We stage robot-combat shows in halls and schools, and we build and repair our own machines. We need one radio-controlled wedge robot on wheels. It has to get its front edge under an opponent and push it across the floor. Opponents push and lift; none has a spinning blade. Halls are dry, 5 to 35 °C, with dust and wood splinters on the floor.

The robot must use equipment that we already own:
- 7.2 V, 3 Ah battery packs, 135 x 51 x 25 mm
- seven-channel receivers, 61 x 34 x 21 mm
- 4.8 V receiver packs, 44 x 21 x 21 mm

Our crew works between bouts with hand tools. They must reach the battery and electronics from above, and patch damage on site.

The maker has a general wood and metal workshop, and regular suppliers of sheet work, castings, plastics, machined parts, gears, springs, circuit boards and model-making parts.

| Need | Target or limit |
|---|---|
| Quantity | 1 a year |
| Materials and outside work | 1,500 euros at most |
| Mass, ready to fight | 5.4 kg at most (class limit) |
| Size with aerial | 550 long x 450 wide x 250 mm high at most |
| Top speed | 3 m/s at least |
| Push on a hall floor | 15 N at least |
| Turning radius, middle of the driven axle | 600 mm at most |
| Rearward blow anywhere on the front | 300 N without lasting damage |
| Front edge | stays on the floor while pushing and braking |
| Wreckage under one driven wheel | 10 mm, with both wheels still driving |
| Bout on one charge | 5 minutes, with repeated short pushes |
| Loss of radio signal | drive stops within 1 s |
| Cutting off the drive battery | by hand, without tools |

# The design

**What the floor and the blow ask for**

I plan for 3.4 kg, with about 24 N on the driven axle. At a grip of 0.8 the tyres slip at 19 N, so tyres and weight set the push, and the motor only has to reach that point. A 300 N blow stops the robot at 300 / 3.4 = 88 m/s², about 9 g. For landings I allow three times the resting wheel load, or 36 N a wheel.

**One motor and a steered nose**

Two motors, one to a side, would turn the robot on the spot. They also need a second gear train and a second motor bridge, and the budget is tight. I choose one motor, a differential and two small steered nose wheels. The price is a turning circle. With a 272 mm wheelbase and king pins 256 mm apart, the inner wheel at 36 degrees gives 272 / tan 36 + 128 = 502 mm.

The rear axle follows 1/10 model-truck practice, so tyres, dampers and differential gears can be bought.

**A shell that can be patched**

The panels cover about 0.185 m². In 3 mm steel they would weigh 4.4 kg and put the robot over 6 kg. In 12 mm plywood they weigh about 1.5 kg, and the crew can glue and screw them.

The wedge slopes at 40 degrees. At 25 degrees the same height would add about 124 mm and break the length limit. A 300 N blow has 193 N square to the panel. If a 60 mm strip carries it over 332 mm, the stress is 193 x 332 / 4 / 1,440 = 11 MPa, which plywood bears.

There is no lid and no floor. That saves mass and leaves everything open from above, but also open to a falling opponent. It could crush the battery leads ahead of the fuse and start a fire, so pack and leads need a removable polycarbonate cover, proved by a drop test, with the plug left free. Its supports and thickness have to be worked out: a flat 5 mm sheet from wall to wall, 130 mm wide, would sag about 12 mm under the mere weight of a 5.4 kg opponent, and the fuse cap stands only 7 mm below the rim. Battery changes will take longer.

**Keeping the edge on the floor**

A rigid wedge needs clearance, and this one ends 10 mm up. A hinged lip of 1.2 mm spring steel closes the gap and rests there by its own weight. Its edge can fall 3 mm and rise 9 mm before the wedge stops it. I estimate 2.5 mm of nose lift in a full push.

The cheeks swing on steel bushes set 9 mm deep in the side walls, so that the M4 bolts don't carry the bending. The blade's inside corners have a 5 mm radius against cracks.

**From motor to tyre**

A brushed 540 motor runs at 16,000 rpm and stalls at 0.2 N m and 48 A. The gears are 12 to 80 teeth, then 14 through a 30-tooth idler to 52, which makes 24.8 to 1. On 112 mm tyres that gives 646 rpm and 3.8 m/s unloaded.

Slipping the tyres takes 19.2 N x 0.056 m = 1.1 N m. At 80% efficiency the motor needs about 14 A for that. At 12 to 1 it would need over 27 A. The controller chops at 22 A, where the axle gets 1.8 N m. The tyres slip first, so I leave out a clutch.

At the current limit the 14-tooth gear carries 0.61 N m / 4.2 mm = 146 N. It and the idler are case-hardened steel, and the ring is 7075 aluminium. The large first gear sees only 26 N and is acetal. The shafts run in ball bearings, in a nylon case that is split across them.

**Both tyres on the floor**

A solid axle would lift one tyre over wreckage, and the differential would then spin it. Each driven wheel therefore has a lower arm and a camber link. The arm swings 15 degrees each way, which moves the hub 53 x sin 15 = 13.7 mm. Twin dampers with 0.93 N/mm springs hold it level and end the travel.

Telescoping half shafts follow through two universal joints that bend up to about 21 degrees. Each carries 0.9 N m. With all four dampers closed the rear wall dips 18 mm of its 21 mm clearance.

**Steering behind the wedge**

The nose wheels hang from brackets on the side walls, each fork on a 6 mm king pin in two bearings. Turning both at rest takes roughly 0.8 x 9 N x 4 mm = 0.03 N m, and the servo gives 0.32. A sprung servo saver gives way when a wheel is knocked. A rib on the bracket stops the fork a little past 40 degrees, before its track rod can go over centre.

**Joining the chassis to the box**

A 3 mm aluminium skid plate ties gearbox, damper tower and pan together. The pan carries battery, receiver and servo, and is bolted to a pine plank across the shell. Two steel angles join plank and walls. A corner blow puts about 320 N along one angle, or 160 N on each of its two wall bolts.

**Made once**

A single injection mould would use up the budget, so the nylon parts are printed in PA12 powder. Printed sockets get 0.5 mm of play, closed hollows need a way out for powder, and pin holes and bearing seats are finished by reaming or boring. Plywood is routed, sheet metal is cut by laser, and pins are turned and ground. Motor, heat sink, servo, dampers, tyres, bevel gears and bearings are bought.

**Current and leads**

The battery lies across the pan. Its plug stands at the left rear in the open and pulls by hand. A 20 A blade fuse guards the pack against faults in the wires beyond it. Power leads are 14 AWG silicone. The two motor leads are taped together over the gearbox, and the signal lead is tied along the pan's right edge. The aerial runs in a soft tube up through the left rear gusset. A small socket beside the receiver takes an upright rod for range checks with the shell off.

The winding is 7.2 / 48 = 0.15 ohm, so a 14 A push heats it with 29 W. The controller's program is to sum this heat and fall back to 13 A. The weaker magnets of a hot motor take off about a tenth of the push, which leaves 19.2 x 13 / 14 x 0.9 = 16 N, to be measured hot. A fall-back to 10 A, which the model's circuit notes still give, would leave only 12 N, so they must change. As hot copper resists about 30% more, the heat test must cover 13 x 13 x 0.15 x 1.3 = 33 W.

**Assembly and repair**

1. Close the gearbox, fit motor, spur and cover, and screw it to the skid plate.
2. Add arms, half shafts, hubs, tower, dampers and wheels.
3. Fit the controller, the loaded pan, the plank, the battery and its cover.
4. Build the shell with its nose wheels and lip, lower it over the chassis, and bolt it to the angles.
5. Pin on the track rods from below, then lay the aerial tube.

Under its cover, four screws free the battery. Four wall bolts and two track-rod clips free the shell, once the aerial is loose.

**Check against the brief**

- Quantity: met; nothing needs a mould.
- Cost: not costed. Printing, plywood, one motor and bought truck parts serve it. Quotes have to be added up before release.
- Mass: met by estimate; 3.4 kg leaves 2 kg spare. To be weighed.
- Size: met, about 484 x 379 x 192 mm over aerial and bolt heads.
- Speed: 3.8 m/s unloaded; to be tested on the floor.
- Push: to be tested. It is 19 N at a grip of 0.8, but 15 N still needs 0.63, and a dusty floor may give less. Ballast over the axle must then make up the grip, with stiffer springs, or the tail sags and lifts the front edge. After the fall-back about 16 N is left, which is to be measured too.
- Turning radius: met, about 500 mm. It can't turn on the spot.
- Blow: missed at the lip's very corners, where I expect a small set at the inside radius. The middle should hold; to be tested. The blade has to be thicker, by an amount that a 300 N test at a corner must settle, and it will weigh more. It must also get longer, or its edge, bevelled from below, sits higher and uses up the spare fall.
- Edge on the floor: to be tested, since only about half a millimetre of fall is spare. Braking is met: it dips the nose 13.7 x 118 / 272 = 6 mm at most, and the lip can rise 9 mm.
- Wreckage: met, 13.7 mm of wheel travel.
- Bout: the charge is enough (14 A for 5 minutes is 1.2 Ah); the motor's heat is to be tested.
- Radio loss: the controller's program has to stop the motor within 1 s when pulses end or turn erratic, as an FM receiver without a signal can pass on noise; it is still to be written and tested.
- Battery cut-off: met, by the plug. But it stands just ahead of the left tyre and 8 mm inboard, so it needs a pull loop that keeps fingers off a running wheel; the model has none yet.
- Dust and heat: gears are enclosed and bearings shielded. The controller has open air slots in its floor, and a run in hall dust at 35 °C has to show that it survives.
- Landings: not shown; arms, hubs and pins have to be worked out for 36 N a wheel.

The model that follows doesn't yet have the thicker lip, the battery cover or the plug's pull loop. All three hold up its release.

design.py (build123d, millimetres) builds the pieces and their assembly, and ends with product, the parts list, where each made piece names the folder of its shop programs. Its other words: bodies: what moves as one, the first standing still; joins: how the copies of a body hold; joints: a tree, each at 0 in the pose drawn; stops: copies that meet at the end of a range; loops: pins that close a linkage; couples: gears, screws, belts and cables; rolls: how it runs on the floor; springs: their two ends; cables: drawn only; order: each copy with the way it comes from, and how far; show: about six seconds of the product at work; along: threaded on before the wire is fixed; yearly: how many are made in a year; spec: the ratings, loads, sizes and flows of such a product; drives: what moves each axis. Part 1 of 4:

FILE: design.py
"""A radio-controlled wedge robot, the rear drive of a 1/10 truck in an open plywood shell.

x to the right, y forward, z up; the origin lies on the floor under the middle of the rear axle.
"""

import math

from build123d import *


ADD, CUT = Mode.ADD, Mode.SUBTRACT
LEFT, RIGHT = -1, 1
SIDES = (LEFT, RIGHT)


def sin(degrees):
    return math.sin(math.radians(degrees))


def cos(degrees):
    return math.cos(math.radians(degrees))


def tan(degrees):
    return math.tan(math.radians(degrees))


def polar(centre, radius, angle):
    return centre[0] + radius * cos(angle), centre[1] + radius * sin(angle)


def bearing_of(a, b):
    return math.degrees(math.atan2(b[1] - a[1], b[0] - a[0]))


# ---------------------------------------------------------------- standard parts
BEARING_685 = (5, 11, 5, 6.9)  # bore, outside, width, outside of the inner ring
BEARING_684 = (4, 9, 4, 5.6)
BEARING_686 = (6, 13, 5, 8.2)
CLIPS = {2.3: ("Small clip", 6, 0.6), 3.2: ("Large clip", 7, 0.6), 4: ("King clip", 9, 0.7)}  # DIN 6799, by the groove's diameter: outside diameter, thickness
GROOVE_PLAY, PIN_END = 0.1, 1.3  # the pin goes on past the groove
TAP_PILOT, TAP_CLEAR = 2.3, 3.4  # for 2.9 mm tapping screws
SMALL_PILOT, SMALL_CLEAR = 1.7, 2.4  # for 2.2 mm tapping screws
WOOD_PILOT, WOOD_CLEAR, WOOD_HEAD, WOOD_L = 2, 3.2, 6, 30  # for 3 mm wood screws
M3_CLEAR, M4_CLEAR, M6_CLEAR = 3.4, 4.5, 6.6
M4_CLOSE, M6_CLOSE = 4.2, 6.2  # for bolts that also locate the shell, its nose wheels and its lip
M3_SINK = 6.8  # ISO 10642 head
M4_WASHER, M6_WASHER = 0.8, 1.6
DOWEL_D = 2  # cross pins: ISO 2338 dowels and ISO 8752 spring pins
DOWEL_SEAT = 1.98
RUN = 0.1  # play of a pin in a reamed eye
TIGHT = 0.03  # grip of a hinge pin in its lug
SLIP = 0.01  # off a shaft that slides through its bearings by hand
BEARING_GRIP, IDLER_GRIP = 0.02, 0.006  # of a bearing in a plastic seat, and in the steel idler
END_FLOAT = 0.4  # of a shaft or wheel between sintered faces
SINTERED_PLAY = 0.5  # across a sintered socket
LEAD_IN = 0.4

# ---------------------------------------------------------------- shell
PLY = 12
SHELL_W = 320  # inside
SKIRT_Z, RIM_Z = 21, 130  # the rear wall dips 18 when both dampers close
SKIRT_RAKE = 12  # the side walls' lower edges fall toward the nose
REAR_Y, MOUTH_Y = -73, 213  # the opening at the rim
WALL_H = RIM_Z - SKIRT_Z
WEDGE_ANGLE, WEDGE_W = 40, 356
WEDGE_L = 186
SIDE_NOSE = 5  # blunt front end of a side wall
SIDE_L = MOUTH_Y - REAR_Y + (WALL_H + SKIRT_RAKE - SIDE_NOSE) / tan(WEDGE_ANGLE)
WALL_X = SHELL_W / 2 + PLY / 2
REAR_SCREWS = (16, 51, 86)  # above the wall's lower edge
WEDGE_SCREWS = (45, 85, 125)  # down the slope
GUSSET_LEG, GUSSET_T = 50, 9
GUSSET_SCREW, GUSSET_SCREW_L = 18, 25  # from the corner
GUSSET_PILOT, GUSSET_CLEAR, GUSSET_HEAD = 1.7, 2.7, 5
TUBE_HOLE, TUBE_HOLE_D = (21.2, 18.3), 10  # in the left gusset, from the corner

# ---------------------------------------------------------------- lip; places are down the slope from the rim and out from the wedge's inner face
LIP_T, LIP_GAP, LIP_R = 1.2, 1.5, 4.8  # it swings over the wedge's foot, and its own weight keeps its edge on the floor
LIP_START, LIP_END, LIP_CORNER = 179, 219.2, 12
LIP_STEP, LIP_INSIDE_R = 6, 5  # ahead of each bend the blade steps in, with a round inside corner against cracks
LIP_BEVEL, LIP_LAND, LIP_BREAK = 30, 0.4, 0.2  # all cut edges are broken; that leaves half of the land
LIP_PIVOT, LIP_EYE_R = (153, -12.5), 9.5
CHEEK_X, CHEEK_Y, CHEEK_H = WEDGE_W / 2 + 5, (143, 200), 10.5  # CHEEK_X: inner face
FINGER_W = 12  # the rear end of each cheek lies over the wedge, as the upper stop
LIP_EYE_D, LIP_BUSH_SEAT, LIP_FLANGE_D, LIP_FLANGE_T, LIP_PLAY = 8, 9, 12, 2, 0.25  # the deep seat holds the bush square under a blow
LIP_BUSH_D = LIP_EYE_D - LIP_PLAY
LIP_ABOVE, WEDGE_ABOVE = PLY + LIP_GAP - LIP_PIVOT[1], PLY - LIP_PIVOT[1]  # the two facing sides, from the pivot
WEDGE_FOOT, FINGER_END = (WEDGE_L - LIP_PIVOT[0], WEDGE_ABOVE), (LIP_PIVOT[0] - CHEEK_Y[0] - LIP_BREAK, LIP_ABOVE)
LIP_DROP = round(math.degrees(math.asin(LIP_ABOVE / math.hypot(*WEDGE_FOOT))) - bearing_of((0, 0), WEDGE_FOOT), 2)  # 3 mm at the edge; a full push lifts the nose 2.5
LIP_RISE = round(bearing_of((0, 0), FINGER_END) - math.degrees(math.asin(WEDGE_ABOVE / math.hypot(*FINGER_END))), 2)  # 9 mm; braking dips it 6 at most
LIP_PIVOT_Y, LIP_PIVOT_Z = polar(polar((MOUTH_Y, RIM_Z), LIP_PIVOT[0], -WEDGE_ANGLE), LIP_PIVOT[1], 90 - WEDGE_ANGLE)

# ---------------------------------------------------------------- plank and angles
PLANK_L, PLANK_W, PLANK_T = SHELL_W - 1, 88, 12  # thickness
PLANK_Y, DECK_Z = 122, 46  # DECK_Z: top of the plank, underside of the pan
ANGLE_Y, ANGLE_L, ANGLE_LEG, ANGLE_T, ANGLE_R = 124, 96, 24, 1.5, 1.5
ANGLE_PITCH = 12.7
ANGLE_INNER, ANGLE_OUTER, ANGLE_UP = 15.5, 12.5, 14  # rows of holes, from the heel
ANGLE_FLAT_HOLES = [(ANGLE_INNER if k % 2 == 0 else ANGLE_OUTER, k * ANGLE_PITCH, (8, M6_CLEAR, 8, 5.5)[abs(k)]) for k in range(-3, 4)]
ANGLE_WALL_HOLES = [k * ANGLE_PITCH for k in range(-3, 4)]
PLANK_BOLTS = [(s * (SHELL_W / 2 - ANGLE_OUTER), ANGLE_Y + k * ANGLE_PITCH) for s in SIDES for k in (-1, 1)]
WALL_BOLTS_Y, WALL_BOLT_Z = (ANGLE_Y - 3 * ANGLE_PITCH, ANGLE_Y + 2 * ANGLE_PITCH), DECK_Z + ANGLE_UP
PAN_BOLTS = [(s * x, y) for x, y in ((43, 130), (44, 116)) for s in SIDES]

# ---------------------------------------------------------------- chassis pan; heights from its underside
FLOOR, RIM_H, RIM_T = 3, 10, 2.5
PAN_EDGE = [(71, 45), (71, 106), (66, 150), (61, 185), (54, 218), (43, 231)]
PAN_REAR, PAN_HALF = PAN_EDGE[0][1], PAN_EDGE[0][0]
SPINE_H, SPINE_HALF, SPINE_NOSE_HALF = 12, 32.5, 24.5
SPINE_Y, SPINE_STEP, SPINE_NOSE_Y = 105, (209, 219), 232
TRAY_RIB_Y = 154
TRAY_HOLES = [(45, 168, 10), (43, 186, 10), (42.5, 203, 8), (39, 217, 6), (45.5, 223, 3)]
SPINE_HOLES = [(24, 168, 6), (22, 186, 7.5), (22, 205, 7)]
BATTERY_L, BATTERY_W, BATTERY_H, BATTERY_Y = 135, 51, 25, 78.5
BAY_WALL_H = 24
BRACE_POSTS = [(s * 28.5, 110) for s in SIDES]
BAR_POSTS = [(s * 11, 49.5) for s in SIDES]
POST_H = FLOOR + BATTERY_H
FOOT_HALF, FOOT_L = 46, 16
FOOT_SCREWS = [(s * x, y) for x, y in ((40, 49), (24, 57)) for s in SIDES]
BRACE_T, BRACE_HALF, BRACE_FRONT = 3, 39, (34, 114)
WINDOW_HALF, WINDOW_Y, WINDOW_CORNER = 24.5, (62, 105), 9
BRACE_EYE = (-45.5, 54.5)
BRACE_Z = DECK_Z + POST_H
BAR_L, BAR_W, BAR_H, BAR_Y, BAR_CHAMFER = 82, 15, 10, 53, 2.5
BAR_COUNTERBORE, BAR_COUNTERBORE_H = 6, 2.5
BAR_Z = BRACE_Z + BRACE_T
SPINE_Z = DECK_Z + SPINE_H

# ---------------------------------------------------------------- skid plate and tower
PLATE_T = 3
SKID_Z = 26  # its top face
SKID_EDGE = [(30, -16), (36, -4), (58, 6), (72, 34), (72, 62)]
GEARBOX_FEET = [(s * 18.5, y) for s in SIDES for y in (-4.5, 5.5)]
TOWER_FEET = [(s * 37.5, y) for s in SIDES for y in (26, 39)]
TOWER_IN, TOWER_OUT, TOWER_Y, TOWER_BASE = 30.5, 34, (19, 44.5), 4
TOWER_DECK_Z, TOWER_DECK_T = 81, 3.5
TOWER_DECK = [(34, 21), (-34, 21), (-34, 9), (-18, -10.5), (13.5, -10.5), (13.5, 5), (34, 9)]
TOWER_POSTS = [(-12.5, -6.5), (4.5, -6.5)]

# ---------------------------------------------------------------- gears; centres as (forward, up) from the axle
AXLE_Z = 56
MODULE, BACKLASH = 0.6, 0.06
PINION_Z, SPUR_Z, TOP_Z, IDLER_Z, RING_Z = 12, 80, 14, 30, 52  # 24.8 to 1; at the current limit the acetal spur's teeth bear 24 MPa and the ring's 65
SHIFT = {PINION_Z: 0.3, SPUR_Z: -0.3, TOP_Z: 0.3, IDLER_Z: -0.3, RING_Z: 0.3}  # against undercut; each pair keeps its plain centre distance
RATIO = SPUR_Z / PINION_Z * RING_Z / TOP_Z
DIFF = (0, 0)
TOP = (-28, 21)
MOTOR_LEAN = 98
MOTOR = polar(TOP, MODULE * (PINION_Z + SPUR_Z) / 2, MOTOR_LEAN)
RING_MESH, TOP_MESH, TOP_SPAN = MODULE * (RING_Z + IDLER_Z) / 2, MODULE * (TOP_Z + IDLER_Z) / 2, math.hypot(*TOP)
IDLER = polar(DIFF, RING_MESH, bearing_of(DIFF, TOP) + math.degrees(math.acos((RING_MESH**2 + TOP_SPAN**2 - TOP_MESH**2) / (2 * RING_MESH * TOP_SPAN))))
CASE_HALF, CASE_ROOM, CASE_WALL = 14, 10.4, 2.4
DIFF_ROOM, IDLER_ROOM, TOP_ROOM = 17.2, 10.2, 6.2
CASE_BOLTS = [(-15, 21), (-38.5, 12), (-29, -5)]  # through both halves and the motor plate
CASE_SCREWS = [(15, 17), (15, -17)]
CASE_BOSS, CASE_NUT_X = 7.5, 13
CASE_DOWEL, CASE_DOWEL_D, CASE_DOWEL_L = (5, -24.5), 3, 10  # with the idler's pin it lines the halves up
DIFF_BEARING_X, TOP_BEARING_X = 8.5, 8  # inner faces
PLATE_PILOT = 12
IDLER_X = (-7.5, 1.5)
IDLER_PIN_L = 24
SHAFT_D, SHOULDER_D = 5, 6.6
TOP_GEAR_X = (-7.5, 2)
SPUR_X, SPUR_PIN_L = (19, 23.5), 14
SPUR_HOLES, SPUR_HOLE_D, SPUR_HOLE_R = 6, 8, 14.5
TOP_SHAFT_END = SPUR_X[1] + 7
M4_RELIEF = (3, 1.5)  # diameter, width
PINION_X, PINION_FACE, PINION_L, PINION_HUB, PINION_BORE = SPUR_X[0], 5, 9, 9, 3.2
SET_SCREW_AT = 7

# differential
DIFF_HALF, DIFF_SPLIT, DIFF_BORE, DIFF_INSIDE = 8, 1.5, 18, 5.6
DIFF_SPIGOT, DIFF_COVER_D, DIFF_BOSS_H = (20.6, 1), 29.4, 0.3
DIFF_SCREWS = [polar((0, 0), 12.2, 45 + 90 * k) for k in range(4)]
CROSS_PIN_D, CROSS_PIN_L = 3, 24
BEVEL_MODULE, SIDE_BEVEL_Z, SMALL_BEVEL_Z = 0.8, 16, 10  # four small bevels share the load: 42 N and 115 MPa a tooth at the current limit
SMALL_BEVEL_BACK, SMALL_BEVEL_HUB = 8.4, 5.6
OUTPUT_END = 21

# ---------------------------------------------------------------- motor, its plate, cover and heat sink
MOTOR_D, MOTOR_CAN, MOTOR_CAP, MOTOR_TABS = 35.8, 43, 7, 6  # 540 can
MOTOR_BOSS, MOTOR_BOSS_H, MOTOR_SHAFT, MOTOR_SHAFT_L, MOTOR_FLAT = 13, 4.5, 3.175, 14, 1.3
MOTOR_PCD, MOTOR_TAB_R = 25, 11.8
MESH_TRAVEL = 1  # the motor slides in slots, to set the pinion's backlash
MOTOR_SCREWS = [polar(MOTOR, MOTOR_PCD / 2, MOTOR_LEAN + a) for a in (-90, 90)]
COVER_EARS, EAR_R = [polar(TOP, 31, a) for a in (28, 208)], 3.8
PLATE_CIRCLES = [(*TOP, 27), (*MOTOR, 20)]
PLATE_X = CASE_HALF + PLATE_T  # its outer face
COVER_WALL = 1.6
COVER_TIERS = [(26.9, 18, 9), (21.5, 9.3, 13.5)]  # radius round the spur, round the pinion, height
SINK_L, SINK_BORE, SINK_BASE, SINK_D = 39, 35.4, 38.4, 42.6  # SINK_BORE is its free size: sprung open 0.4 by the can, it needs some 13 N to slide
SINK_FINS, SINK_PITCH, SINK_FIN = 22, 9.7, 1.3

# ---------------------------------------------------------------- suspension, right side; (x, z) of the pins
TRAVEL = 15
PIN_D, EYE_R, GAP = 3, 3.5, 0.3
ARM_IN, ARM_OUT = (24, 41), (77, 41)
ARM_L, ARM_T = ARM_OUT[0] - ARM_IN[0], 2 * EYE_R
ARM_Y, ARM_LUG_Y = (-17, 18), (-8.8, 9.8)  # over the inner eyes; the gearbox's lug between them
FORK_HALF, HUB_LUG_HALF = 13, 6
LINK_IN, LINK_OUT, LINK_W = (24, 74), (67, 74), 6
LINK_IN_Y, LINK_OUT_Y = 7, -LINK_W - GAP  # middles of its eyes
DAMPER_TOP, DAMPER_FOOT = (37, 104), (54, 50)
DAMPER_Y, DAMPER_EYE_W = (16.5, 36.5), 6
DAMPER_LUG_Y = (DAMPER_Y[0] + DAMPER_EYE_W / 2 + GAP, DAMPER_Y[1] - DAMPER_EYE_W / 2 - GAP)
DAMPER_MID = sum(DAMPER_Y) / 2
DAMPER_COLLAR, DAMPER_BARREL, DAMPER_SHANK, SEAT_T = 13, 38, 7, 2
SPRING_D, SPRING_WIRE, SPRING_COILS, SPRING_SAG = 15, 1.1, 6, 9.4  # 0.93 N/mm and 8.7 N each hold the arms level under 24 N on the axle


def damper_length(lift):
    foot = polar(ARM_IN, math.dist(ARM_IN, DAMPER_FOOT), bearing_of(ARM_IN, DAMPER_FOOT) + lift)
    return math.dist(foot, DAMPER_TOP)


DAMPER_L = damper_length(0)
DAMPER_OUT, DAMPER_IN = damper_length(-TRAVEL) - DAMPER_L, DAMPER_L - damper_length(TRAVEL)
SPRING_L = DAMPER_L - DAMPER_COLLAR - DAMPER_SHANK - SEAT_T

# half shafts and hubs
JOINT_IN, JOINT_OUT = 28.5, 68
YOKE_D, YOKE_SLOT, YOKE_DEPTH, YOKE_L, YOKE_BOSS_H, YOKE_PIN = 15, 8.5, 7, 13.5, 1.1, 10.3
BLOCK, TRUNNION_D, TRUNNION_L, JOINT_PIN_L = 8, 4, YOKE_D, 14
TRUNNION_SLOT, TRUNNION_MOUTH = (1.5, 0.8), 3  # width and depth of the slot; the countersink that leads the thin pin in
SLIDER_SQUARE, SLEEVE_D, SLEEVE_L, SLIDER_L = 7, 14, 28, 28  # 22 MPa at 0.9 N m a side
HUB_X, HUB_L, HUB_D = JOINT_OUT + YOKE_L + YOKE_BOSS_H + END_FLOAT, 21, 16
HEX_X, HEX_AF, HEX_L, HEX_BOSS_H = HUB_X + HUB_L, 12, 7, 1  # 12 mm wheel hexagon
HEX_PIN, HEX_PIN_L = 4, 10
STUB_D = SHAFT_D - SLIP  # g6 in the 685 bearings
STUB_X, STUB_END = JOINT_OUT + YOKE_DEPTH + 0.5, 122.5

# wheels: 2.2 inch bead seats
TRACK, TYRE_D, TYRE_W, BEAD_D, BEAD_HALF = 234, 2 * AXLE_Z, 52, 56, 21
LUGS, LUG_H, LUG_W, LUG_SWEEP, TYRE_WALL = 24, 2.5, 8.5, 17, 2.4
WEB_X, WEB_T, RIM_WALL = HEX_X + HEX_L, 4, 2
STUB_THREAD_X = WEB_X + WEB_T - 0.5

# ---------------------------------------------------------------- steering
STEER = 35
SERVO_Y, KING_X, KING_Y = 219, 128, 272
HORN_EYE, TILLER_EYE = (4.5, 22), (8, 27)  # to the side and along; the inner wheel turns 36 degrees and the outer one 24, about one centre
SERVO_L, SERVO_W, SERVO_EARS, SERVO_EAR_T, SERVO_UP, SERVO_DOWN, SERVO_AXIS = 40.4, 20, 54.5, 2.5, 10, 26.7, 10.1  # standard servo
SERVO_COLLAR, SPLINE_D, SPLINE_H = 1.6, 5.9, 3.8
SERVO_MID = SERVO_AXIS - SERVO_L / 2
SERVO_HOLES = [(SERVO_MID + a * 49.5 / 2, b * 5) for a in SIDES for b in SIDES]
SERVO_Z = SPINE_Z + SERVO_EAR_T  # it hangs with its output downward
KING_Z, KING_L, KING_BOSS = 54, 16, 19
NOSE_D, NOSE_W, NOSE_SEAT, NOSE_FLANGE, NOSE_TYRE_W = 38, 15, 30, 33, 11
NOSE_AXLE_D = BEARING_684[0] - SLIP  # g6 in the 684 bearings; it is tight only in the fork's legs
NOSE_FORK_HALF, NOSE_LEG, CROWN_Z, CROWN_T = 12.5, 4, 42, 7  # CROWN_Z: underside of crown, tiller and horn
HORN_T, HORN_TOP, SAVER_D, SAVER_H = 3, SERVO_Z - CROWN_Z, 15, 9.5
TRACK_ROD_T = 5
BRACKET_X, BRACKET_T, BRACKET_ARM_W = SHELL_W / 2 - KING_X, 5, 12
BRACKET_BOLTS = [(s * 16, -2) for s in SIDES]  # forward and up, from the king pin's lower bearing
LOCK_X, LOCK_W = 16, 6  # the bracket's rib stops a knocked fork a little past 40 degrees, before its track rod goes over centre

# hinge pins: diameter, grip between the clips, groove
PINS = {
    "Arm pin": (PIN_D, ARM_Y[1] - ARM_Y[0], 2.3),
    "Hinge pin": (PIN_D, 2 * FORK_HALF, 2.3),
    "Link pin": (PIN_D, 2 * LINK_W + GAP, 2.3),
    "Steering pin": (PIN_D, HORN_T + GAP + TRACK_ROD_T, 2.3),
    "King pin": (BEARING_686[0], KING_Z + KING_L - CROWN_Z, 4),
    "Nose axle": (NOSE_AXLE_D, 2 * NOSE_FORK_HALF, 3.2),
}
PIN_FLOAT = 0.25  # between a clip and the eye beside it

# ---------------------------------------------------------------- electrics
ESC_W, ESC_D, ESC_H, ESC_WALL, ESC_LID = 60, 23, 46, 1.8, 2
ESC_Y, ESC_Z = 33, SKID_Z + TOWER_BASE
BOARD_W, BOARD_H, BOARD_T, BOARD_Y = 55.6, 43.6, 1.6, 7.2  # BOARD_Y: its underside, from the case's middle
ESC_POSTS = [(s * 26, -7.5) for s in SIDES]
WIRE_D, WIRE_HOLE, LEAD_D, SIGNAL_PITCH = 3.5, 3, 1.1, 3.6  # 14 AWG silicone wire, and the board's hole for its core
POWER_PADS = {"motor a": 9, "minus": 3, "plus": -3, "motor b": -9}  # x of each wire
PAD_DOWN, WIRE_Y, SIGNAL_X = 12, -5, 19
RX_L, RX_W, RX_H, RX_Y = 61, 34, 21, 141
RX_SOCKETS, RX_SOCKET_X, RX_SOCKET_DEPTH = [3.8 * k for k in range(-3, 4)], 24.5, 6
RX_USED = {"controller": 1, "servo": 5, "pack": 6}
PLUG = (8, 2.6, 12)  # three pins at 2.54
TIES_X, TIE_W, TIE_T, TIE_SPAN = (-15.5, 0, 15.5), 4.8, 1.3, 20
BAR_TIE_W, BAR_TIE_T = 2.5, 1
BUSH_AT, BUSH_D, BUSH_H, BUSH_STEM, BUSH_SEAT, BUSH_BORE = (-8, 168), 8, 12, 6, 5.93, 3.2
PACK_W, PACK_L, PACK_X, PACK_Y = 21, 44, 43.5, 177.5
PACK_PLAY, PACK_STOP_H, PACK_STOP_GAP = 0.4, 14, 10
PACK_TAPE_Y, PACK_TAPE_X, FLOOR_TAPE_AT = (157.5, 193.5), 17, (58, 130)
LEAD_TIES_Y, LEAD_TIE_Z, LEAD_ON_RIM = (109.5, 129), 5, 1.4
CONNECTOR_W, CONNECTOR_H, CONNECTOR_Y, CONNECTOR_Z = 12, 13, (33, 55, 72), 62
CONNECTOR_X, POLE_PITCH = -PAN_HALF - CONNECTOR_W / 2, 6
SOCKET_SCREWS, SOCKET_WEB_H = (-17, -5), 16  # from the mating face
FUSE_ENDS, FUSE_D = ((-61, 27, 99), (-40, 35, 114.5)), 8
FUSE_BODY, FUSE_BLADE, FUSE_PITCH = (10.9, 3.6, 8.8), (2.8, 0.8, 7.5), 8.1  # mini blade fuse, ISO 8820-3 type F
FUSE_SEAT, FUSE_DECK, FUSE_COLLAR, FUSE_CAP_L, FUSE_CAP_H = 4.5, 5, (13.5, 6, 3), 16, 10
WRAP_ENDS, WRAP_PITCH = ((-1, 14, 101), (-41, -14, 117)), 6.5
TAPE_T, TUBE_D, TUBE_BORE = 0.3, 8, 6
TUBE_ON_PLANK = [(-85, 104, DECK_Z + TUBE_D / 2), (-135, 123, DECK_Z + TUBE_D / 2)]
TUBE_ON_WALL = [(-SHELL_W / 2 + TUBE_D / 2, y, 104) for y in (129, 80)]
TUBE_MOUTH = (-63, 111, 62)
TUBE_TAIL = [(-150, 44, 113), (-136, 3, 129), (-136, -24, 125.5), (-137, -39, 114), (-138, -48, 109), (-138.6, -54, 114), (-139, -55, 125.5), (-139.6, -63, 148), (-141, -90, 190)]


# ================================================================ features
def block(x0, x1, y0, y1, z0, z1, mode=ADD):
    with Locations(((x0 + x1) / 2, (y0 + y1) / 2, (z0 + z1) / 2)):
        Box(abs(x1 - x0), abs(y1 - y0), abs(z1 - z0), mode=mode)


def rod(d, start, end, mode=ADD, end_d=None):
    """A cylinder, or a cone, from one point to another."""
    run = Vector(end) - Vector(start)
    with Locations(Plane(start, z_dir=run)):
        if end_d is None:
            Cylinder(d / 2, run.length, align=(Align.CENTER, Align.CENTER, Align.MIN), mode=mode)
        else:
            Cone(d / 2, end_d / 2, run.length, align=(Align.CENTER, Align.CENTER, Align.MIN), mode=mode)


def posts(d, places, z0, z1, mode=ADD):
    with Locations(*[(x, y, (z0 + z1) / 2) for x, y in places]):
        Cylinder(d / 2, abs(z1 - z0), mode=mode)


def bore(d, mouth, end, lead_in=LEAD_IN):
    """A hole with a chamfer or countersink at its mouth."""
    rod(d, mouth, end, CUT)
    rod(d + 2 * lead_in, mouth, Vector(mouth) + (Vector(end) - Vector(mouth)).normalized() * lead_in, CUT, d)


def eye(d, x, z, y0, y1):
    """A hole along y with a lead-in at both ends."""
    bore(d, (x, y0, z), (x, (y0 + y1) / 2, z), 0.3)
    bore(d, (x, y1, z), (x, (y0 + y1) / 2, z), 0.3)


def both_sides(half):
    """An outline that is symmetric about x = 0, from its right half."""
    return [*half, *[(-x, y) for x, y in reversed(half) if x]]


def across(y):
    """The upright plane at y: its x is x, its y is z, and it is extruded toward the rear."""
    return Plane.XZ.offset(-y)


def belt(circles):
    """The face inside a taut band round circles (x, y, r), given counter-clockwise."""
    turns = [bearing_of(a, b) - math.degrees(math.acos((a[2] - b[2]) / math.dist(a[:2], b[:2]))) for a, b in zip(circles, circles[1:] + circles[:1])]
    edges = []
    for k, circle in enumerate(circles):
        following, start, sweep = circles[(k + 1) % len(circles)], turns[k - 1], (turns[k] - turns[k - 1]) % 360
        edges.append(Edge.make_three_point_arc(*[polar(circle, circle[2], start + sweep * f) for f in (0, 0.5, 1)]))
        edges.append(Edge.make_line(polar(circle, circle[2], turns[k]), polar(following, following[2], turns[k])))
    return Face(Wire(edges))


def turned(profile):
    """A solid of revolution about z, from (radius, z) corners."""
    with BuildPart(mode=Mode.PRIVATE) as body:
        with BuildSketch(Plane.XZ):
            Polygon(*profile, align=None)
        revolve(axis=Axis.Z)
    return body.part


def tooth_half_angle(radius, teeth, module, backlash, shift=0):
    """Half the angle that a 20 degree involute tooth takes up at a radius."""
    pitch_r, thick = module * teeth / 2, module * (math.pi / 2 + 2 * shift * tan(20)) - backlash
    pressure = math.acos(min(pitch_r * cos(20) / radius, 1))
    return math.degrees(thick / (2 * pitch_r) + tan(20) - math.radians(20) - math.tan(pressure) + pressure)


def gear_outline(teeth):
    """Involute spur teeth, the first on +x."""
    tip = tip_d(teeth) / 2
    root = tip - 2.25 * MODULE
    foot = max(root, MODULE * teeth / 2 * cos(20))
    edges = []
    for k in range(teeth):
        def at(radius, side, middle=360 * k / teeth):
            return polar((0, 0), radius, middle + side * tooth_half_angle(radius, teeth, MODULE, BACKLASH, SHIFT[teeth]))

        for side in SIDES:
            edges.append(Edge.make_three_point_arc(at(foot, side), at((foot + tip) / 2, side), at(tip, side)))
            if foot > root:
                edges.append(Edge.make_line(at(root, side), at(foot, side)))
        edges.append(Edge.make_line(at(tip, -1), at(tip, 1)))
        edges.append(Edge.make_line(at(root, 1), at(root, -1, 360 * (k + 1) / teeth)))
    return Face(Wire(edges))


def tip_d(teeth):
    return MODULE * (teeth + 2 + 2 * SHIFT[teeth])


# ================================================================ shell
def side_outline():
    return [(0, 0), (SIDE_L, -SKIRT_RAKE), (SIDE_L, SIDE_NOSE - SKIRT_RAKE), (MOUTH_Y - REAR_Y, WALL_H), (0, WALL_H)]


SIDE_BOLTS = [(y - REAR_Y, WALL_BOLT_Z - SKIRT_Z) for y in WALL_BOLTS_Y]
SIDE_BRACKET_BOLTS = [(KING_Y + y - REAR_Y, KING_Z + z - SKIRT_Z) for y, z in BRACKET_BOLTS]
SIDE_PIVOT = (LIP_PIVOT_Y - REAR_Y, LIP_PIVOT_Z - SKIRT_Z)
SIDE_GUSSET_SCREW = (GUSSET_SCREW, WALL_H - GUSSET_T / 2)
# pilot holes in the edges: mouth and direction
SIDE_PILOTS = [((0, z, PLY / 2), (1, 0, 0)) for z in REAR_SCREWS] + [
    ((*polar((MOUTH_Y - REAR_Y, WALL_H), s, -WEDGE_ANGLE), PLY / 2), (-sin(WEDGE_ANGLE), -cos(WEDGE_ANGLE), 0)) for s in WEDGE_SCREWS]
SIDE_PILOT_DEPTH = 8 * WOOD_PILOT


def side_wall(outside):
    """Lies flat: x forward from its rear end, y up; its outer face is at z = outside."""
    with BuildPart() as wall:
        with BuildSketch():
            Polygon(*side_outline(), align=None)
        extrude(amount=PLY)
        posts(M6_CLOSE, SIDE_BOLTS, 0, PLY, CUT)
        posts(M4_CLOSE, [*SIDE_BRACKET_BOLTS, SIDE_PIVOT], 0, PLY, CUT)
        posts(LIP_EYE_D, [SIDE_PIVOT], outside - LIP_BUSH_SEAT, outside + LIP_BUSH_SEAT, CUT)
        bore(GUSSET_CLEAR, (*SIDE_GUSSET_SCREW, outside), (*SIDE_GUSSET_SCREW, PLY - outside), (GUSSET_HEAD - GUSSET_CLEAR) / 2 + 0.1)
        for mouth, way in SIDE_PILOTS:
            rod(WOOD_PILOT, mouth, Vector(mouth) + Vector(way) * SIDE_PILOT_DEPTH, CUT)
    return wall.part


def make_left_wall():
    return side_wall(0)


def make_right_wall():
    return side_wall(PLY)


REAR_HOLES = [(s * WALL_X, z) for s in SIDES for z in REAR_SCREWS]
REAR_GUSSET_HOLES = [(s * (SHELL_W / 2 - GUSSET_SCREW), WALL_H - GUSSET_T / 2) for s in SIDES]


def make_rear_wall():
    with BuildPart() as wall:
        block(-SHELL_W / 2 - PLY, SHELL_W / 2 + PLY, 0, WALL_H, 0, PLY)
        for holes, clear, head in ((REAR_HOLES, WOOD_CLEAR, WOOD_HEAD), (REAR_GUSSET_HOLES, GUSSET_CLEAR, GUSSET_HEAD)):
            with Locations(*[(x, y, PLY) for x, y in holes]):
                CounterSinkHole(clear / 2, head / 2 + 0.1, counter_sink_angle=90)
    return wall.part


WEDGE_HOLES = [(s * WALL_X, down) for s in SIDES for down in WEDGE_SCREWS]


def make_wedge():
    with BuildPart() as wedge:
        block(-WEDGE_W / 2, WEDGE_W / 2, 0, WEDGE_L, 0, PLY)
        with Locations(*[(x, y, PLY) for x, y in WEDGE_HOLES]):
            CounterSinkHole(WOOD_CLEAR / 2, WOOD_HEAD / 2 + 0.1, counter_sink_angle=90)
    return wedge.part


LIP_FLAT_X = CHEEK_X - LIP_R  # where the bends begin


def lip_blade():
    """The flat middle of the lip, between its bends; the round corners ride over seams."""
    with BuildSketch(mode=Mode.PRIVATE) as blade:
        Polygon(*both_sides([(LIP_FLAT_X - FINGER_W, LIP_START), (LIP_FLAT_X - FINGER_W, CHEEK_Y[0]), (LIP_FLAT_X, CHEEK_Y[0]), (LIP_FLAT_X, CHEEK_Y[1]),
                             (LIP_FLAT_X - LIP_STEP, CHEEK_Y[1]), (LIP_FLAT_X - LIP_STEP, LIP_END)]), align=None)
        fillet(blade.vertices().group_by(Axis.Y)[-1], LIP_CORNER)
        fillet(blade.vertices().filter_by_position(Axis.Y, LIP_START - 1, CHEEK_Y[1] + 1).filter_by(lambda v: abs(v.X) < LIP_FLAT_X - 1), LIP_INSIDE_R)
    return blade.sketch


def lip_cheek():
    """The flat of a cheek: x down the slope, y up from the blade's underside."""
    pivot = (LIP_PIVOT[0], -LIP_ABOVE)
    with BuildSketch(mode=Mode.PRIVATE) as cheek:
        add(belt([(*pivot, LIP_EYE_R), (CHEEK_Y[1] - 2, 2 - CHEEK_H, 2), (CHEEK_Y[0] + 2, 2 - CHEEK_H, 2)]))
        Polygon((CHEEK_Y[0], 2 - CHEEK_H), (CHEEK_Y[1], 2 - CHEEK_H), (CHEEK_Y[1], -LIP_R), (CHEEK_Y[0], -LIP_R), align=None)
        with Locations(pivot):
            Circle(LIP_EYE_D / 2, mode=CUT)
    return cheek.sketch


def lip_depth(point):
    """How far a point lies out from the inner side of blade, bends and cheeks."""
    return math.hypot(max(abs(point.X) - LIP_FLAT_X, 0), max(point.Z + LIP_R, 0)) - LIP_R


def make_lip():
    """Its underside is z = 0; y runs down the slope from the rim."""
    heel = LIP_END - (LIP_T - LIP_LAND) / tan(LIP_BEVEL)
    with BuildPart() as lip:
        extrude(lip_blade(), amount=LIP_T, dir=(0, 0, 1))
        for s in SIDES:
            with BuildSketch(across(CHEEK_Y[1])):  # bend
                with Locations((s * LIP_FLAT_X, -LIP_R)):
                    Circle(LIP_R + LIP_T)
                    Circle(LIP_R, mode=CUT)
                    Rectangle(2 * LIP_R, 2 * LIP_R, align=(Align.MIN if s == RIGHT else Align.MAX, Align.MIN), mode=Mode.INTERSECT)
            extrude(amount=CHEEK_Y[1] - CHEEK_Y[0])
            extrude(Plane.YZ.offset(s * CHEEK_X) * lip_cheek(), amount=LIP_T, dir=(s, 0, 0))
        for side in (0, LIP_T):  # edge breaks round the inner side, then round the outer one
            faces = lip.faces().filter_by(lambda f: all(abs(lip_depth(v) - side) < 0.001 for v in f.vertices()))
            edges = [edge for face in faces for edge in face.edges()]
            chamfer([edge for edge in edges if edges.count(edge) == 1], LIP_BREAK)
        with BuildSketch(Plane.YZ):  # the edge is bevelled from below
            Polygon((heel, 0), (LIP_END, 0), (LIP_END, LIP_T - LIP_LAND), align=None)
        extrude(amount=CHEEK_X, both=True, mode=CUT)
    return lip.part


LIP_BUSH_X = SHELL_W / 2 + PLY - LIP_BUSH_SEAT
LIP_BUSH_L = CHEEK_X + LIP_T + LIP_PLAY - LIP_BUSH_X  # to its flange
LIP_BUSH_PROFILE = [(LIP_BUSH_D / 2 - LEAD_IN, 0), (LIP_BUSH_D / 2, LEAD_IN), (LIP_BUSH_D / 2, LIP_BUSH_L), (LIP_FLANGE_D / 2, LIP_BUSH_L), (LIP_FLANGE_D / 2, LIP_BUSH_L + LIP_FLANGE_T)]


def make_lip_bush():
    """Bolted into its seat in a side wall; the cheek swings on it, inside the flange."""
    with BuildPart() as bush:
        add(turned([(M4_CLOSE / 2, 0), *LIP_BUSH_PROFILE, (M4_CLOSE / 2, LIP_BUSH_L + LIP_FLANGE_T)]))
    return bush.part


GUSSET_OUTLINE = [(0, 0), (GUSSET_LEG, 0), (GUSSET_LEG, 1), (1, GUSSET_LEG), (0, GUSSET_LEG)]
GUSSET_PILOTS = [((GUSSET_SCREW, 0, GUSSET_T / 2), (0, 1, 0)), ((0, GUSSET_SCREW, GUSSET_T / 2), (1, 0, 0))]
GUSSET_PILOT_DEPTH = GUSSET_SCREW_L - PLY + 0.5


def make_gusset():
    with BuildPart() as gusset:
        with BuildSketch():
            Polygon(*GUSSET_OUTLINE, align=None)
        extrude(amount=GUSSET_T)
        for mouth, way in GUSSET_PILOTS:
            rod(GUSSET_PILOT, mouth, Vector(mouth) + Vector(way) * GUSSET_PILOT_DEPTH, CUT)
    return gusset.part


def make_aerial_gusset():
    with BuildPart() as gusset:
        add(make_gusset())
        posts(TUBE_HOLE_D, [TUBE_HOLE], 0, GUSSET_T, CUT)
    return gusset.part


def make_plank():
    with BuildPart() as plank:
        block(-PLANK_L / 2, PLANK_L / 2, -PLANK_W / 2, PLANK_W / 2, 0, PLANK_T)
        posts(M6_CLEAR, [(x, y - PLANK_Y) for x, y in PLANK_BOLTS], 0, PLANK_T, CUT)
        posts(M4_CLEAR, [(x, y - PLANK_Y) for x, y in PAN_BOLTS], 0, PLANK_T, CUT)
    return plank.part


def make_angle():
    """The heel lies on y; one leg runs along +x, the other up."""
    with BuildPart() as angle:
        with BuildSketch(Plane.XZ) as section:
            Polygon((0, 0), (ANGLE_LEG, 0), (ANGLE_LEG, ANGLE_T), (ANGLE_T, ANGLE_T), (ANGLE_T, ANGLE_LEG), (0, ANGLE_LEG), align=None)
            fillet(section.vertices().sort_by_distance((ANGLE_T, ANGLE_T, 0))[0], ANGLE_R)
            fillet(section.vertices().sort_by_distance((0, 0, 0))[0], ANGLE_R + ANGLE_T)
        extrude(amount=ANGLE_L / 2, both=True)
        for x, y, d in ANGLE_FLAT_HOLES:
            posts(d, [(x, y)], 0, ANGLE_T, CUT)
        for y in ANGLE_WALL_HOLES:
            rod(M6_CLOSE, (0, y, ANGLE_UP), (ANGLE_T, y, ANGLE_UP), CUT)
    return angle.part


# ================================================================ chassis
def spine_outline(inset):
    with BuildSketch(mode=Mode.PRIVATE) as spine:
        Polygon(*both_sides([(SPINE_HALF - inset, SPINE_Y + 3 * inset), (SPINE_HALF - inset, SPINE_STEP[0] - inset / 2),
                             (SPINE_NOSE_HALF - inset, SPINE_STEP[1] - inset / 2), (SPINE_NOSE_HALF - inset, SPINE_NOSE_Y)]), align=None)
        with Locations((0, SPINE_NOSE_Y)):
            Circle(SPINE_NOSE_HALF - inset)
    return spine.sketch


def pan_edge(y):
    """x of the rim's outer face."""
    (x0, y0), (x1, y1) = next(run for run in zip(PAN_EDGE, PAN_EDGE[1:]) if run[1][1] >= y)
    return x0 + (x1 - x0) * (y - y0) / (y1 - y0)


PAN_SERVO_HOLES = [(b, SERVO_Y + a) for a, b in SERVO_HOLES]
PAN_SOCKET_HOLES = [(CONNECTOR_X, CONNECTOR_Y[1] + y) for y in SOCKET_SCREWS]
EDGE_TURN = bearing_of(PAN_EDGE[1], PAN_EDGE[2]) - 90
LEAD_TIE_PLACES = [Pos(pan_edge(y), y) * Rot(0, 0, EDGE_TURN - 90) * Pos(0, -RIM_T / 2, LEAD_TIE_Z) for y in LEAD_TIES_Y]


def make_pan():
    """The origin lies on its underside, under the axle."""
    foot = SKID_Z - DECK_Z
    bay = (BATTERY_Y - BATTERY_W / 2 - 0.4, BATTERY_Y + BATTERY_W / 2 + 0.4)
    with BuildPart() as pan:
        with BuildSketch() as plan:
            Polygon(*both_sides(PAN_EDGE), align=None)
            fillet(plan.vertices().filter_by(lambda v: v.Y > PAN_EDGE[3][1] + 1), 12)
        extrude(amount=RIM_H)
        with BuildSketch(Plane.XY.offset(FLOOR)):
            offset(plan.sketch, -RIM_T)
        extrude(amount=RIM_H, mode=CUT)
        # battery bay
        block(-PAN_HALF, PAN_HALF, PAN_REAR, bay[0], 0, BAY_WALL_H)
        for s in SIDES:
            block(s * 18, s * (PAN_HALF - RIM_T), PAN_REAR + RIM_T, bay[0] - RIM_T, FLOOR, BAY_WALL_H - RIM_T, CUT)
            block(s * 18, s * (PAN_HALF - RIM_T), PAN_REAR + RIM_T, bay[0], FLOOR + 6, BAY_WALL_H - RIM_T, CUT)
        block(-PAN_HALF + 1, PAN_HALF - 1, bay[1], bay[1] + RIM_T, 0, RIM_H)
        block(-16, 16, PAN_REAR, bay[0], 0, POST_H)
        for s in SIDES:
            block(s * SPINE_HALF, s * 64, TRAY_RIB_Y - 1, TRAY_RIB_Y + 1, 0, RIM_H - 3)
            block(s * (BATTERY_L / 2 + 0.2), s * PAN_HALF, *bay, 0, RIM_H)
        # raised spine, open below
        extrude(spine_outline(0), amount=SPINE_H)
        chamfer(pan.edges().filter_by_position(Axis.Z, SPINE_H, SPINE_H).filter_by(lambda e: e.center().Y > SPINE_Y + 1), 1)
        extrude(spine_outline(FLOOR), amount=SPINE_H - FLOOR, mode=CUT)
        posts(7.6, BRACE_POSTS, 0, POST_H)
        for x, y in BRACE_POSTS:  # the brace is the upper chord of the battery bay, and pulls on these ribs
            with BuildSketch(Plane.YZ.offset(x)):
                Polygon((y, SPINE_H - 1), (y + 12.5, SPINE_H - 1), (y + 3, POST_H - 1), (y, POST_H - 1), align=None)
            extrude(amount=2, both=True)
        posts(TAP_PILOT, BRACE_POSTS + BAR_POSTS, POST_H - 13, POST_H, CUT)
        # foot
        block(-FOOT_HALF, FOOT_HALF, PAN_REAR, PAN_REAR + FOOT_L, foot, 0)
        block(-FOOT_HALF + RIM_T, FOOT_HALF - RIM_T, PAN_REAR + RIM_T, PAN_REAR + FOOT_L - RIM_T, foot, 0, CUT)
        posts(7.6, FOOT_SCREWS, foot, 0)
        posts(TAP_PILOT, FOOT_SCREWS, foot, foot + 12, CUT)
        # servo window and bosses
        posts(7.6, PAN_SERVO_HOLES, SPINE_H - 9, SPINE_H - 1)
        posts(2.8, PAN_SERVO_HOLES, SPINE_H - 9, SPINE_H, CUT)
        block(-SERVO_W / 2 - 0.3, SERVO_W / 2 + 0.3, SERVO_Y + SERVO_MID - SERVO_L / 2 - 0.3, SERVO_Y + SERVO_AXIS + 0.3, 0, SPINE_H, CUT)
        # shelf and web for the battery socket
        block(CONNECTOR_X - CONNECTOR_W / 2, -PAN_HALF + RIM_T, CONNECTOR_Y[0], CONNECTOR_Y[1] + 2, 0, FLOOR)
        with BuildSketch(Plane.YZ.offset(-PAN_HALF)):
            Polygon((CONNECTOR_Y[0], 0), (PAN_REAR, 0), (PAN_REAR, SOCKET_WEB_H), (CONNECTOR_Y[0], FLOOR + 1), align=None)
        extrude(amount=RIM_T)
        posts(TAP_CLEAR, PAN_SOCKET_HOLES, 0, FLOOR, CUT)
        # the radio pack lies between spine, rib and these stops, so that a ram doesn't load its tape
        nose, side = PACK_Y + PACK_L / 2 + PACK_PLAY, PACK_X + PACK_W / 2 + PACK_PLAY
        for x0, x1 in ((SPINE_HALF - 2, PACK_X - PACK_STOP_GAP / 2 - 1), (PACK_X + PACK_STOP_GAP / 2 - 1, side + 2)):
            block(x0, x1, nose, nose + RIM_T, 0, PACK_STOP_H)
        block(side, side + 2, TRAY_RIB_Y, TRAY_RIB_Y + 14, 0, RIM_H)
        with Locations(*LEAD_TIE_PLACES):
            Box(BAR_TIE_W + 0.8, RIM_T + 1, BAR_TIE_T + 0.5, align=(Align.CENTER, Align.CENTER, Align.MAX), mode=CUT)
        for x, y, d in TRAY_HOLES + SPINE_HOLES:
            posts(d, [(-x, y), (x, y)], 0, SPINE_H if x < SPINE_HALF else FLOOR, CUT)
        posts(M4_CLEAR, PAN_BOLTS, 0, FLOOR, CUT)
        posts(BUSH_SEAT, [BUSH_AT], 0, SPINE_H, CUT)
        with Locations(*[(x, RX_Y + s * (TIE_SPAN + TIE_T / 2), SPINE_H) for x in TIES_X for s in SIDES]):
            Box(TIE_W + 1, TIE_T + 1.2, 2 * FLOOR + 1, mode=CUT)
    return pan.part


def make_brace():
    front, rear = WINDOW_Y[1], WINDOW_Y[0]
    with BuildPart() as brace:
        with BuildSketch() as plan:
            Polygon(*both_sides([(BRACE_HALF, PAN_REAR), (BRACE_HALF, BATTERY_Y + 6), BRACE_FRONT]), align=None)
            fillet(plan.vertices().group_by(Axis.Y)[-1], 4)
            Polygon(*both_sides([(WINDOW_HALF - WINDOW_CORNER, rear), (WINDOW_HALF, rear + WINDOW_CORNER), (WINDOW_HALF, front - WINDOW_CORNER),
                                 (WINDOW_HALF - WINDOW_CORNER, front)]), align=None, mode=CUT)
            with Locations((BRACE_EYE[0] + 4, BRACE_EYE[1])):
                Rectangle(8, 7)
        extrude(amount=BRACE_T)
        posts(8.6, [BRACE_EYE], 0, BRACE_T + 4)  # finger eye
        posts(4.6, [BRACE_EYE], 0, BRACE_T + 4, CUT)
        posts(TAP_CLEAR, BRACE_POSTS + BAR_POSTS, 0, BRACE_T, CUT)
        block(-BAR_TIE_W / 2 - 0.4, BAR_TIE_W / 2 + 0.4, PAN_REAR, rear, BRACE_T - BAR_TIE_T - 0.2, BRACE_T, CUT)  # way for the tie
    return brace.part


BAR_HOLES = [(x, y - BAR_Y) for x, y in BAR_POSTS]


def make_clamp_bar():
    with BuildPart() as bar:
        block(-BAR_L / 2, BAR_L / 2, -BAR_W / 2, BAR_W / 2, 0, BAR_H)
        chamfer(bar.edges().group_by(Axis.Z)[-1].sort_by(Axis.Y)[-1], BAR_CHAMFER)
        with Locations(*[(x, y, BAR_H) for x, y in BAR_HOLES]):
            CounterBoreHole(TAP_CLEAR / 2, BAR_COUNTERBORE / 2, BAR_COUNTERBORE_H)
    return bar.part


SKID_HOLES = GEARBOX_FEET + TOWER_FEET + FOOT_SCREWS


def skid_sketch():
    with BuildSketch(mode=Mode.PRIVATE) as plan:
        Polygon(*both_sides(SKID_EDGE), align=None)
        fillet(plan.vertices(), 4)
        with Locations(*SKID_HOLES):
            Circle(TAP_CLEAR / 2, mode=CUT)
        with Locations((0, ESC_Y)):  # air for the controller
            RectangleRounded(54, 20, 4, mode=CUT)
    return plan.sketch


def make_skid_plate():
    with BuildPart() as plate:
        extrude(skid_sketch(), amount=PLATE_T)
    return plate.part


TOWER_PINS = [(s * x, z - SKID_Z, y0, y1) for s in SIDES for (x, z), (y0, y1) in
              ((DAMPER_TOP, DAMPER_LUG_Y), (LINK_IN, (LINK_IN_Y + LINK_W / 2 + GAP, LINK_IN_Y + 1.5 * LINK_W + GAP)))]


def make_tower():
    """Carries the dampers and the camber links, and cradles the controller. The origin lies on its underside, under the axle."""
    deck, top = TOWER_DECK_Z - SKID_Z, DAMPER_TOP[1] - SKID_Z
    with BuildPart() as tower:
        block(-TOWER_OUT, TOWER_OUT, TOWER_Y[0] + 2.5, TOWER_Y[1], 0, TOWER_BASE)
        block(-22, 22, ESC_Y - 7, ESC_Y + 7, 0, TOWER_BASE, CUT)
        with BuildSketch(Plane.XY.offset(deck)) as plan:
            Polygon(*TOWER_DECK[::-1], align=None)
            fillet(plan.vertices().filter_by(lambda v: v.Y < TOWER_Y[0]), 3)
            with Locations(*TOWER_POSTS):
                Circle(TAP_CLEAR / 2, mode=CUT)
            with Locations((-3, 6)):
                Circle(1.5, mode=CUT)
        extrude(amount=TOWER_DECK_T)
        for s in SIDES:
            block(s * TOWER_IN, s * TOWER_OUT, *TOWER_Y, 0, deck + TOWER_DECK_T)
            with BuildSketch(across(DAMPER_MID + 2)):  # web between the twin dampers
                Polygon(*[(s * x, z) for x, z in ((TOWER_IN, deck - 26), (TOWER_OUT, deck - 26), (43, deck), (DAMPER_TOP[0] + EYE_R, top), (DAMPER_TOP[0] - EYE_R, top),
                                                  (TOWER_IN, deck + 12))][::s], align=None)
            extrude(amount=4)
        for x, z, y0, y1 in TOWER_PINS:
            rod(2 * EYE_R + 0.6, (x, y0, z), (x, y1, z))
            if z < deck:
                block(x - EYE_R, x + EYE_R, y0, y1, z, deck)
            eye(PIN_D - TIGHT, x, z, y0, y1)
        posts(8, TOWER_FEET, 0, 13)
        posts(TAP_PILOT, TOWER_FEET, 0, 11.5, CUT)
    return tower.part

# ================================================================ gearbox: x forward, y up, z to the right, origin on the axle
def gearbox_half(s):
    outside = CASE_ROOM + CASE_WALL
    hinge = (ARM_IN[1] - AXLE_Z, s * ARM_IN[0])
    base = SKID_Z - AXLE_Z
    boss = CASE_BOSS / 2
    with BuildPart() as half:
        for centre, room in ((DIFF, DIFF_ROOM), (IDLER, IDLER_ROOM), (TOP, TOP_ROOM)):
            posts(2 * (room + CASE_WALL), [centre], 0, s * outside)
        with BuildSketch():  # seam flange
            add(belt([(*CASE_BOLTS[0], boss), (*TOP, TOP_ROOM + 2), (*CASE_BOLTS[1], boss), (*CASE_BOLTS[2], boss)]))
            add(belt([(*CASE_SCREWS[0], boss - 0.2), (*CASE_BOLTS[0], boss - 0.2), (*CASE_BOLTS[2], boss - 0.2), (*CASE_SCREWS[1], boss - 0.2)]))
        extrude(amount=s * 3)
        posts(CASE_BOSS + 0.2, CASE_BOLTS, 0, CASE_HALF if s == RIGHT else -CASE_NUT_X)
        posts(CASE_BOSS + 0.2, CASE_SCREWS, 0, s * (CASE_HALF if s == RIGHT else 8))
        posts(BEARING_685[1] + 4.4, [DIFF], 0, s * (DIFF_BEARING_X + BEARING_685[2] + 1.2))
        posts(BEARING_685[1] + 4.4, [TOP], 0, s * (CASE_HALF if s == RIGHT else CASE_HALF + 1))
        posts(9, [IDLER], 0, s * CASE_HALF)
        # foot, with the lug for the suspension arm
        block(ARM_LUG_Y[0], ARM_LUG_Y[1], base, hinge[0] + EYE_R, 0, s * (ARM_IN[0] + EYE_R))
        block(ARM_LUG_Y[0] + 3, CASE_DOWEL[0] - 4, base + 3, -DIFF_ROOM - CASE_WALL - 0.5, 0, s * (CASE_HALF - 1), CUT)
        x, y = TOWER_POSTS[s == RIGHT]
        rod(7, (y, 12, x), (y, TOWER_DECK_Z - AXLE_Z, x))
        rod(TAP_PILOT, (y, TOWER_DECK_Z - AXLE_Z, x), (y, TOWER_DECK_Z - AXLE_Z - 7.5, x), CUT)
        # room for the gears
        posts(2 * DIFF_ROOM, [DIFF], 0, s * CASE_ROOM, CUT)
        posts(2 * IDLER_ROOM, [IDLER], 0, s * TOP_BEARING_X, CUT)
        posts(2 * TOP_ROOM, [TOP], 0, s * TOP_BEARING_X, CUT)
        posts(BEARING_685[1] + 5, [DIFF], s * DIFF_BEARING_X, s * CASE_ROOM)
        face = IDLER_X[s == RIGHT] + s * END_FLOAT / 2
        posts(8, [IDLER], face + s * 0.6, s * CASE_ROOM)
        posts(BEARING_684[3], [IDLER], face, s * CASE_ROOM)
        grip = TIGHT if s == RIGHT else 0  # both pins stay in the right half
        posts(BEARING_684[0] - grip, [IDLER], face, s * (IDLER_PIN_L / 2 + 0.8), CUT)
        bore(CASE_DOWEL_D - grip, (*CASE_DOWEL, 0), (*CASE_DOWEL, s * (CASE_DOWEL_L / 2 + 0.8)), 0.3)
        if s == RIGHT:
            posts(PLATE_PILOT - SINTERED_PLAY, [TOP], CASE_HALF, PLATE_X - 0.5)
            posts(SHAFT_D + 1, [TOP], 0, PLATE_X, CUT)
        for centre, x in ((DIFF, DIFF_BEARING_X), (TOP, TOP_BEARING_X)):
            bore(BEARING_685[1] - BEARING_GRIP, (*centre, s * x), (*centre, s * (x + BEARING_685[2])))
        posts(BEARING_685[1] - 2, [TOP], 0, s * (TOP_BEARING_X + BEARING_685[2] + 0.5), CUT)
        posts(BEARING_685[1] - 2, [DIFF], 0, s * PLATE_X, CUT)
        if s == RIGHT:
            posts(TAP_PILOT, CASE_SCREWS, -2, CASE_HALF - 1.5, CUT)
        else:
            posts(TAP_CLEAR, CASE_SCREWS, -CASE_HALF, 0, CUT)
            posts(6.4, CASE_SCREWS, -CASE_HALF, -8, CUT)
        posts(TAP_CLEAR, CASE_BOLTS, -CASE_HALF, CASE_HALF, CUT)
        middle = (sum(ARM_LUG_Y) / 2, *hinge)
        for x in ARM_LUG_Y:
            bore(PIN_D - TIGHT, (x, *hinge), middle, 0.3)
        for x, y in GEARBOX_FEET:
            if x * s > 0:
                rod(TAP_PILOT, (y, base, x), (y, base + 11.5, x), CUT)
    return half.part


def make_left_gearbox_half():
    return gearbox_half(LEFT)


def make_right_gearbox_half():
    return gearbox_half(RIGHT)


def motor_plate_sketch():
    with BuildSketch(mode=Mode.PRIVATE) as plan:
        add(belt(PLATE_CIRCLES))
        for ear, r in [(ear, EAR_R + 0.4) for ear in COVER_EARS] + [(CASE_BOLTS[2], 5.5)]:
            add(belt([(*ear, r), (*TOP, 14)]))
        with Locations(TOP):
            Circle(PLATE_PILOT / 2, mode=CUT)
        for places, d in (([MOTOR], MOTOR_BOSS + 0.3), (MOTOR_SCREWS, M3_CLEAR)):  # 540 motor face: boss 13, M3 at 25
            with Locations(*places):
                SlotCenterToCenter(MESH_TRAVEL, d, rotation=MOTOR_LEAN, mode=CUT)
    return plan.sketch


def make_motor_plate():
    with BuildPart() as plate:
        extrude(motor_plate_sketch(), amount=PLATE_T)
        posts(3, COVER_EARS, 0, PLATE_T, CUT)  # M3
        with Locations(*[(*at, PLATE_T) for at in CASE_BOLTS]):
            CounterSinkHole(M3_CLEAR / 2, M3_SINK / 2, counter_sink_angle=90)
    return plate.part


def make_gear_cover():
    top = COVER_TIERS[-1][2]
    with BuildPart() as cover:
        for spur, pinion, height in COVER_TIERS:
            extrude(belt([(*TOP, spur), (*MOTOR, pinion)]), amount=height, dir=(0, 0, 1))
            fillet(cover.faces().sort_by(Axis.Z)[-1].outer_wire().edges(), 1.2)
        posts(13, [TOP], 0, top + 2.4)  # over the spur's nut
        for ear in COVER_EARS:
            extrude(belt([(*ear, EAR_R), (*TOP, 13)]), amount=3, dir=(0, 0, 1))
        for spur, pinion, height in COVER_TIERS:
            extrude(belt([(*TOP, spur - COVER_WALL), (*MOTOR, pinion - COVER_WALL)]), amount=height - COVER_WALL, dir=(0, 0, 1), mode=CUT)
        posts(10, [TOP], 0, top + 0.9, CUT)
        posts(M3_CLEAR, COVER_EARS, 0, 3, CUT)
    return cover.part


def make_heat_sink():
    """A C that springs over the motor's can, as it sits there; open toward -y."""
    seated, base, tip = MOTOR_D / 2 - 0.05, SINK_BASE / 2, SINK_D / 2
    angles = [90 + SINK_PITCH * (k - (SINK_FINS - 1) / 2) for k in range(SINK_FINS)]
    half = lambda r: math.degrees(SINK_FIN / 2 / r)
    fins = [polar((0, 0), r, a + side * half(r)) for a in angles for r, side in ((base, -1), (tip, -1), (tip, 1), (base, 1))]
    first, last = angles[0] - half(tip), angles[-1] + half(tip)
    with BuildPart() as sink:
        with BuildSketch():
            with BuildLine():
                Polyline(polar((0, 0), seated, first), *fins[1:-1], polar((0, 0), seated, last))
                ThreePointArc(*[polar((0, 0), seated, a) for a in (last, 90, first)])
            make_face()
        extrude(amount=SINK_L)
    return sink.part


def make_pinion():
    with BuildPart() as pinion:
        extrude(gear_outline(PINION_Z), amount=PINION_FACE, dir=(0, 0, 1))
        posts(PINION_HUB, [(0, 0)], PINION_FACE, PINION_L)
        posts(PINION_BORE, [(0, 0)], 0, PINION_L, CUT)  # the 540 motor's 3.175 shaft
        rod(3, (0, 0, SET_SCREW_AT), (PINION_HUB, 0, SET_SCREW_AT), CUT)  # M3
    return pinion.part


SPUR_T = SPUR_X[1] - SPUR_X[0]
SPUR_SLOT = (SPUR_PIN_L + 2.6, DOWEL_D + 0.1)
SPUR_HOLE_PLACES = [polar((0, 0), SPUR_HOLE_R, 30 + 360 * k / SPUR_HOLES) for k in range(SPUR_HOLES)]


def make_spur():
    with BuildPart() as spur:
        extrude(gear_outline(SPUR_Z), amount=SPUR_T, dir=(0, 0, 1))
        posts(SHAFT_D + 0.02, [(0, 0)], 0, SPUR_T, CUT)
        posts(SPUR_HOLE_D, SPUR_HOLE_PLACES, 0, SPUR_T, CUT)
        with BuildSketch():  # takes the drive pin
            SlotOverall(*SPUR_SLOT)
        extrude(amount=DOWEL_D, mode=CUT)
    return spur.part


def threaded_end(d, shoulder, end):
    """(radius, z) of an M4 end with its relief, from the shoulder of a shaft of diameter d outward."""
    relief, width = M4_RELIEF
    return [(d / 2, shoulder - 0.3), (d / 2 - 0.3, shoulder), (relief / 2, shoulder), (relief / 2, shoulder + width), (2, shoulder + width), (2, end - 0.5), (1.5, end)]


TOP_SHAFT_START, TOP_THREAD_X = -TOP_BEARING_X - BEARING_685[2], SPUR_X[1] - 0.6
TOP_SHOULDER_X, SPUR_PIN_X = TOP_BEARING_X - END_FLOAT / 2, SPUR_X[0] + DOWEL_D / 2
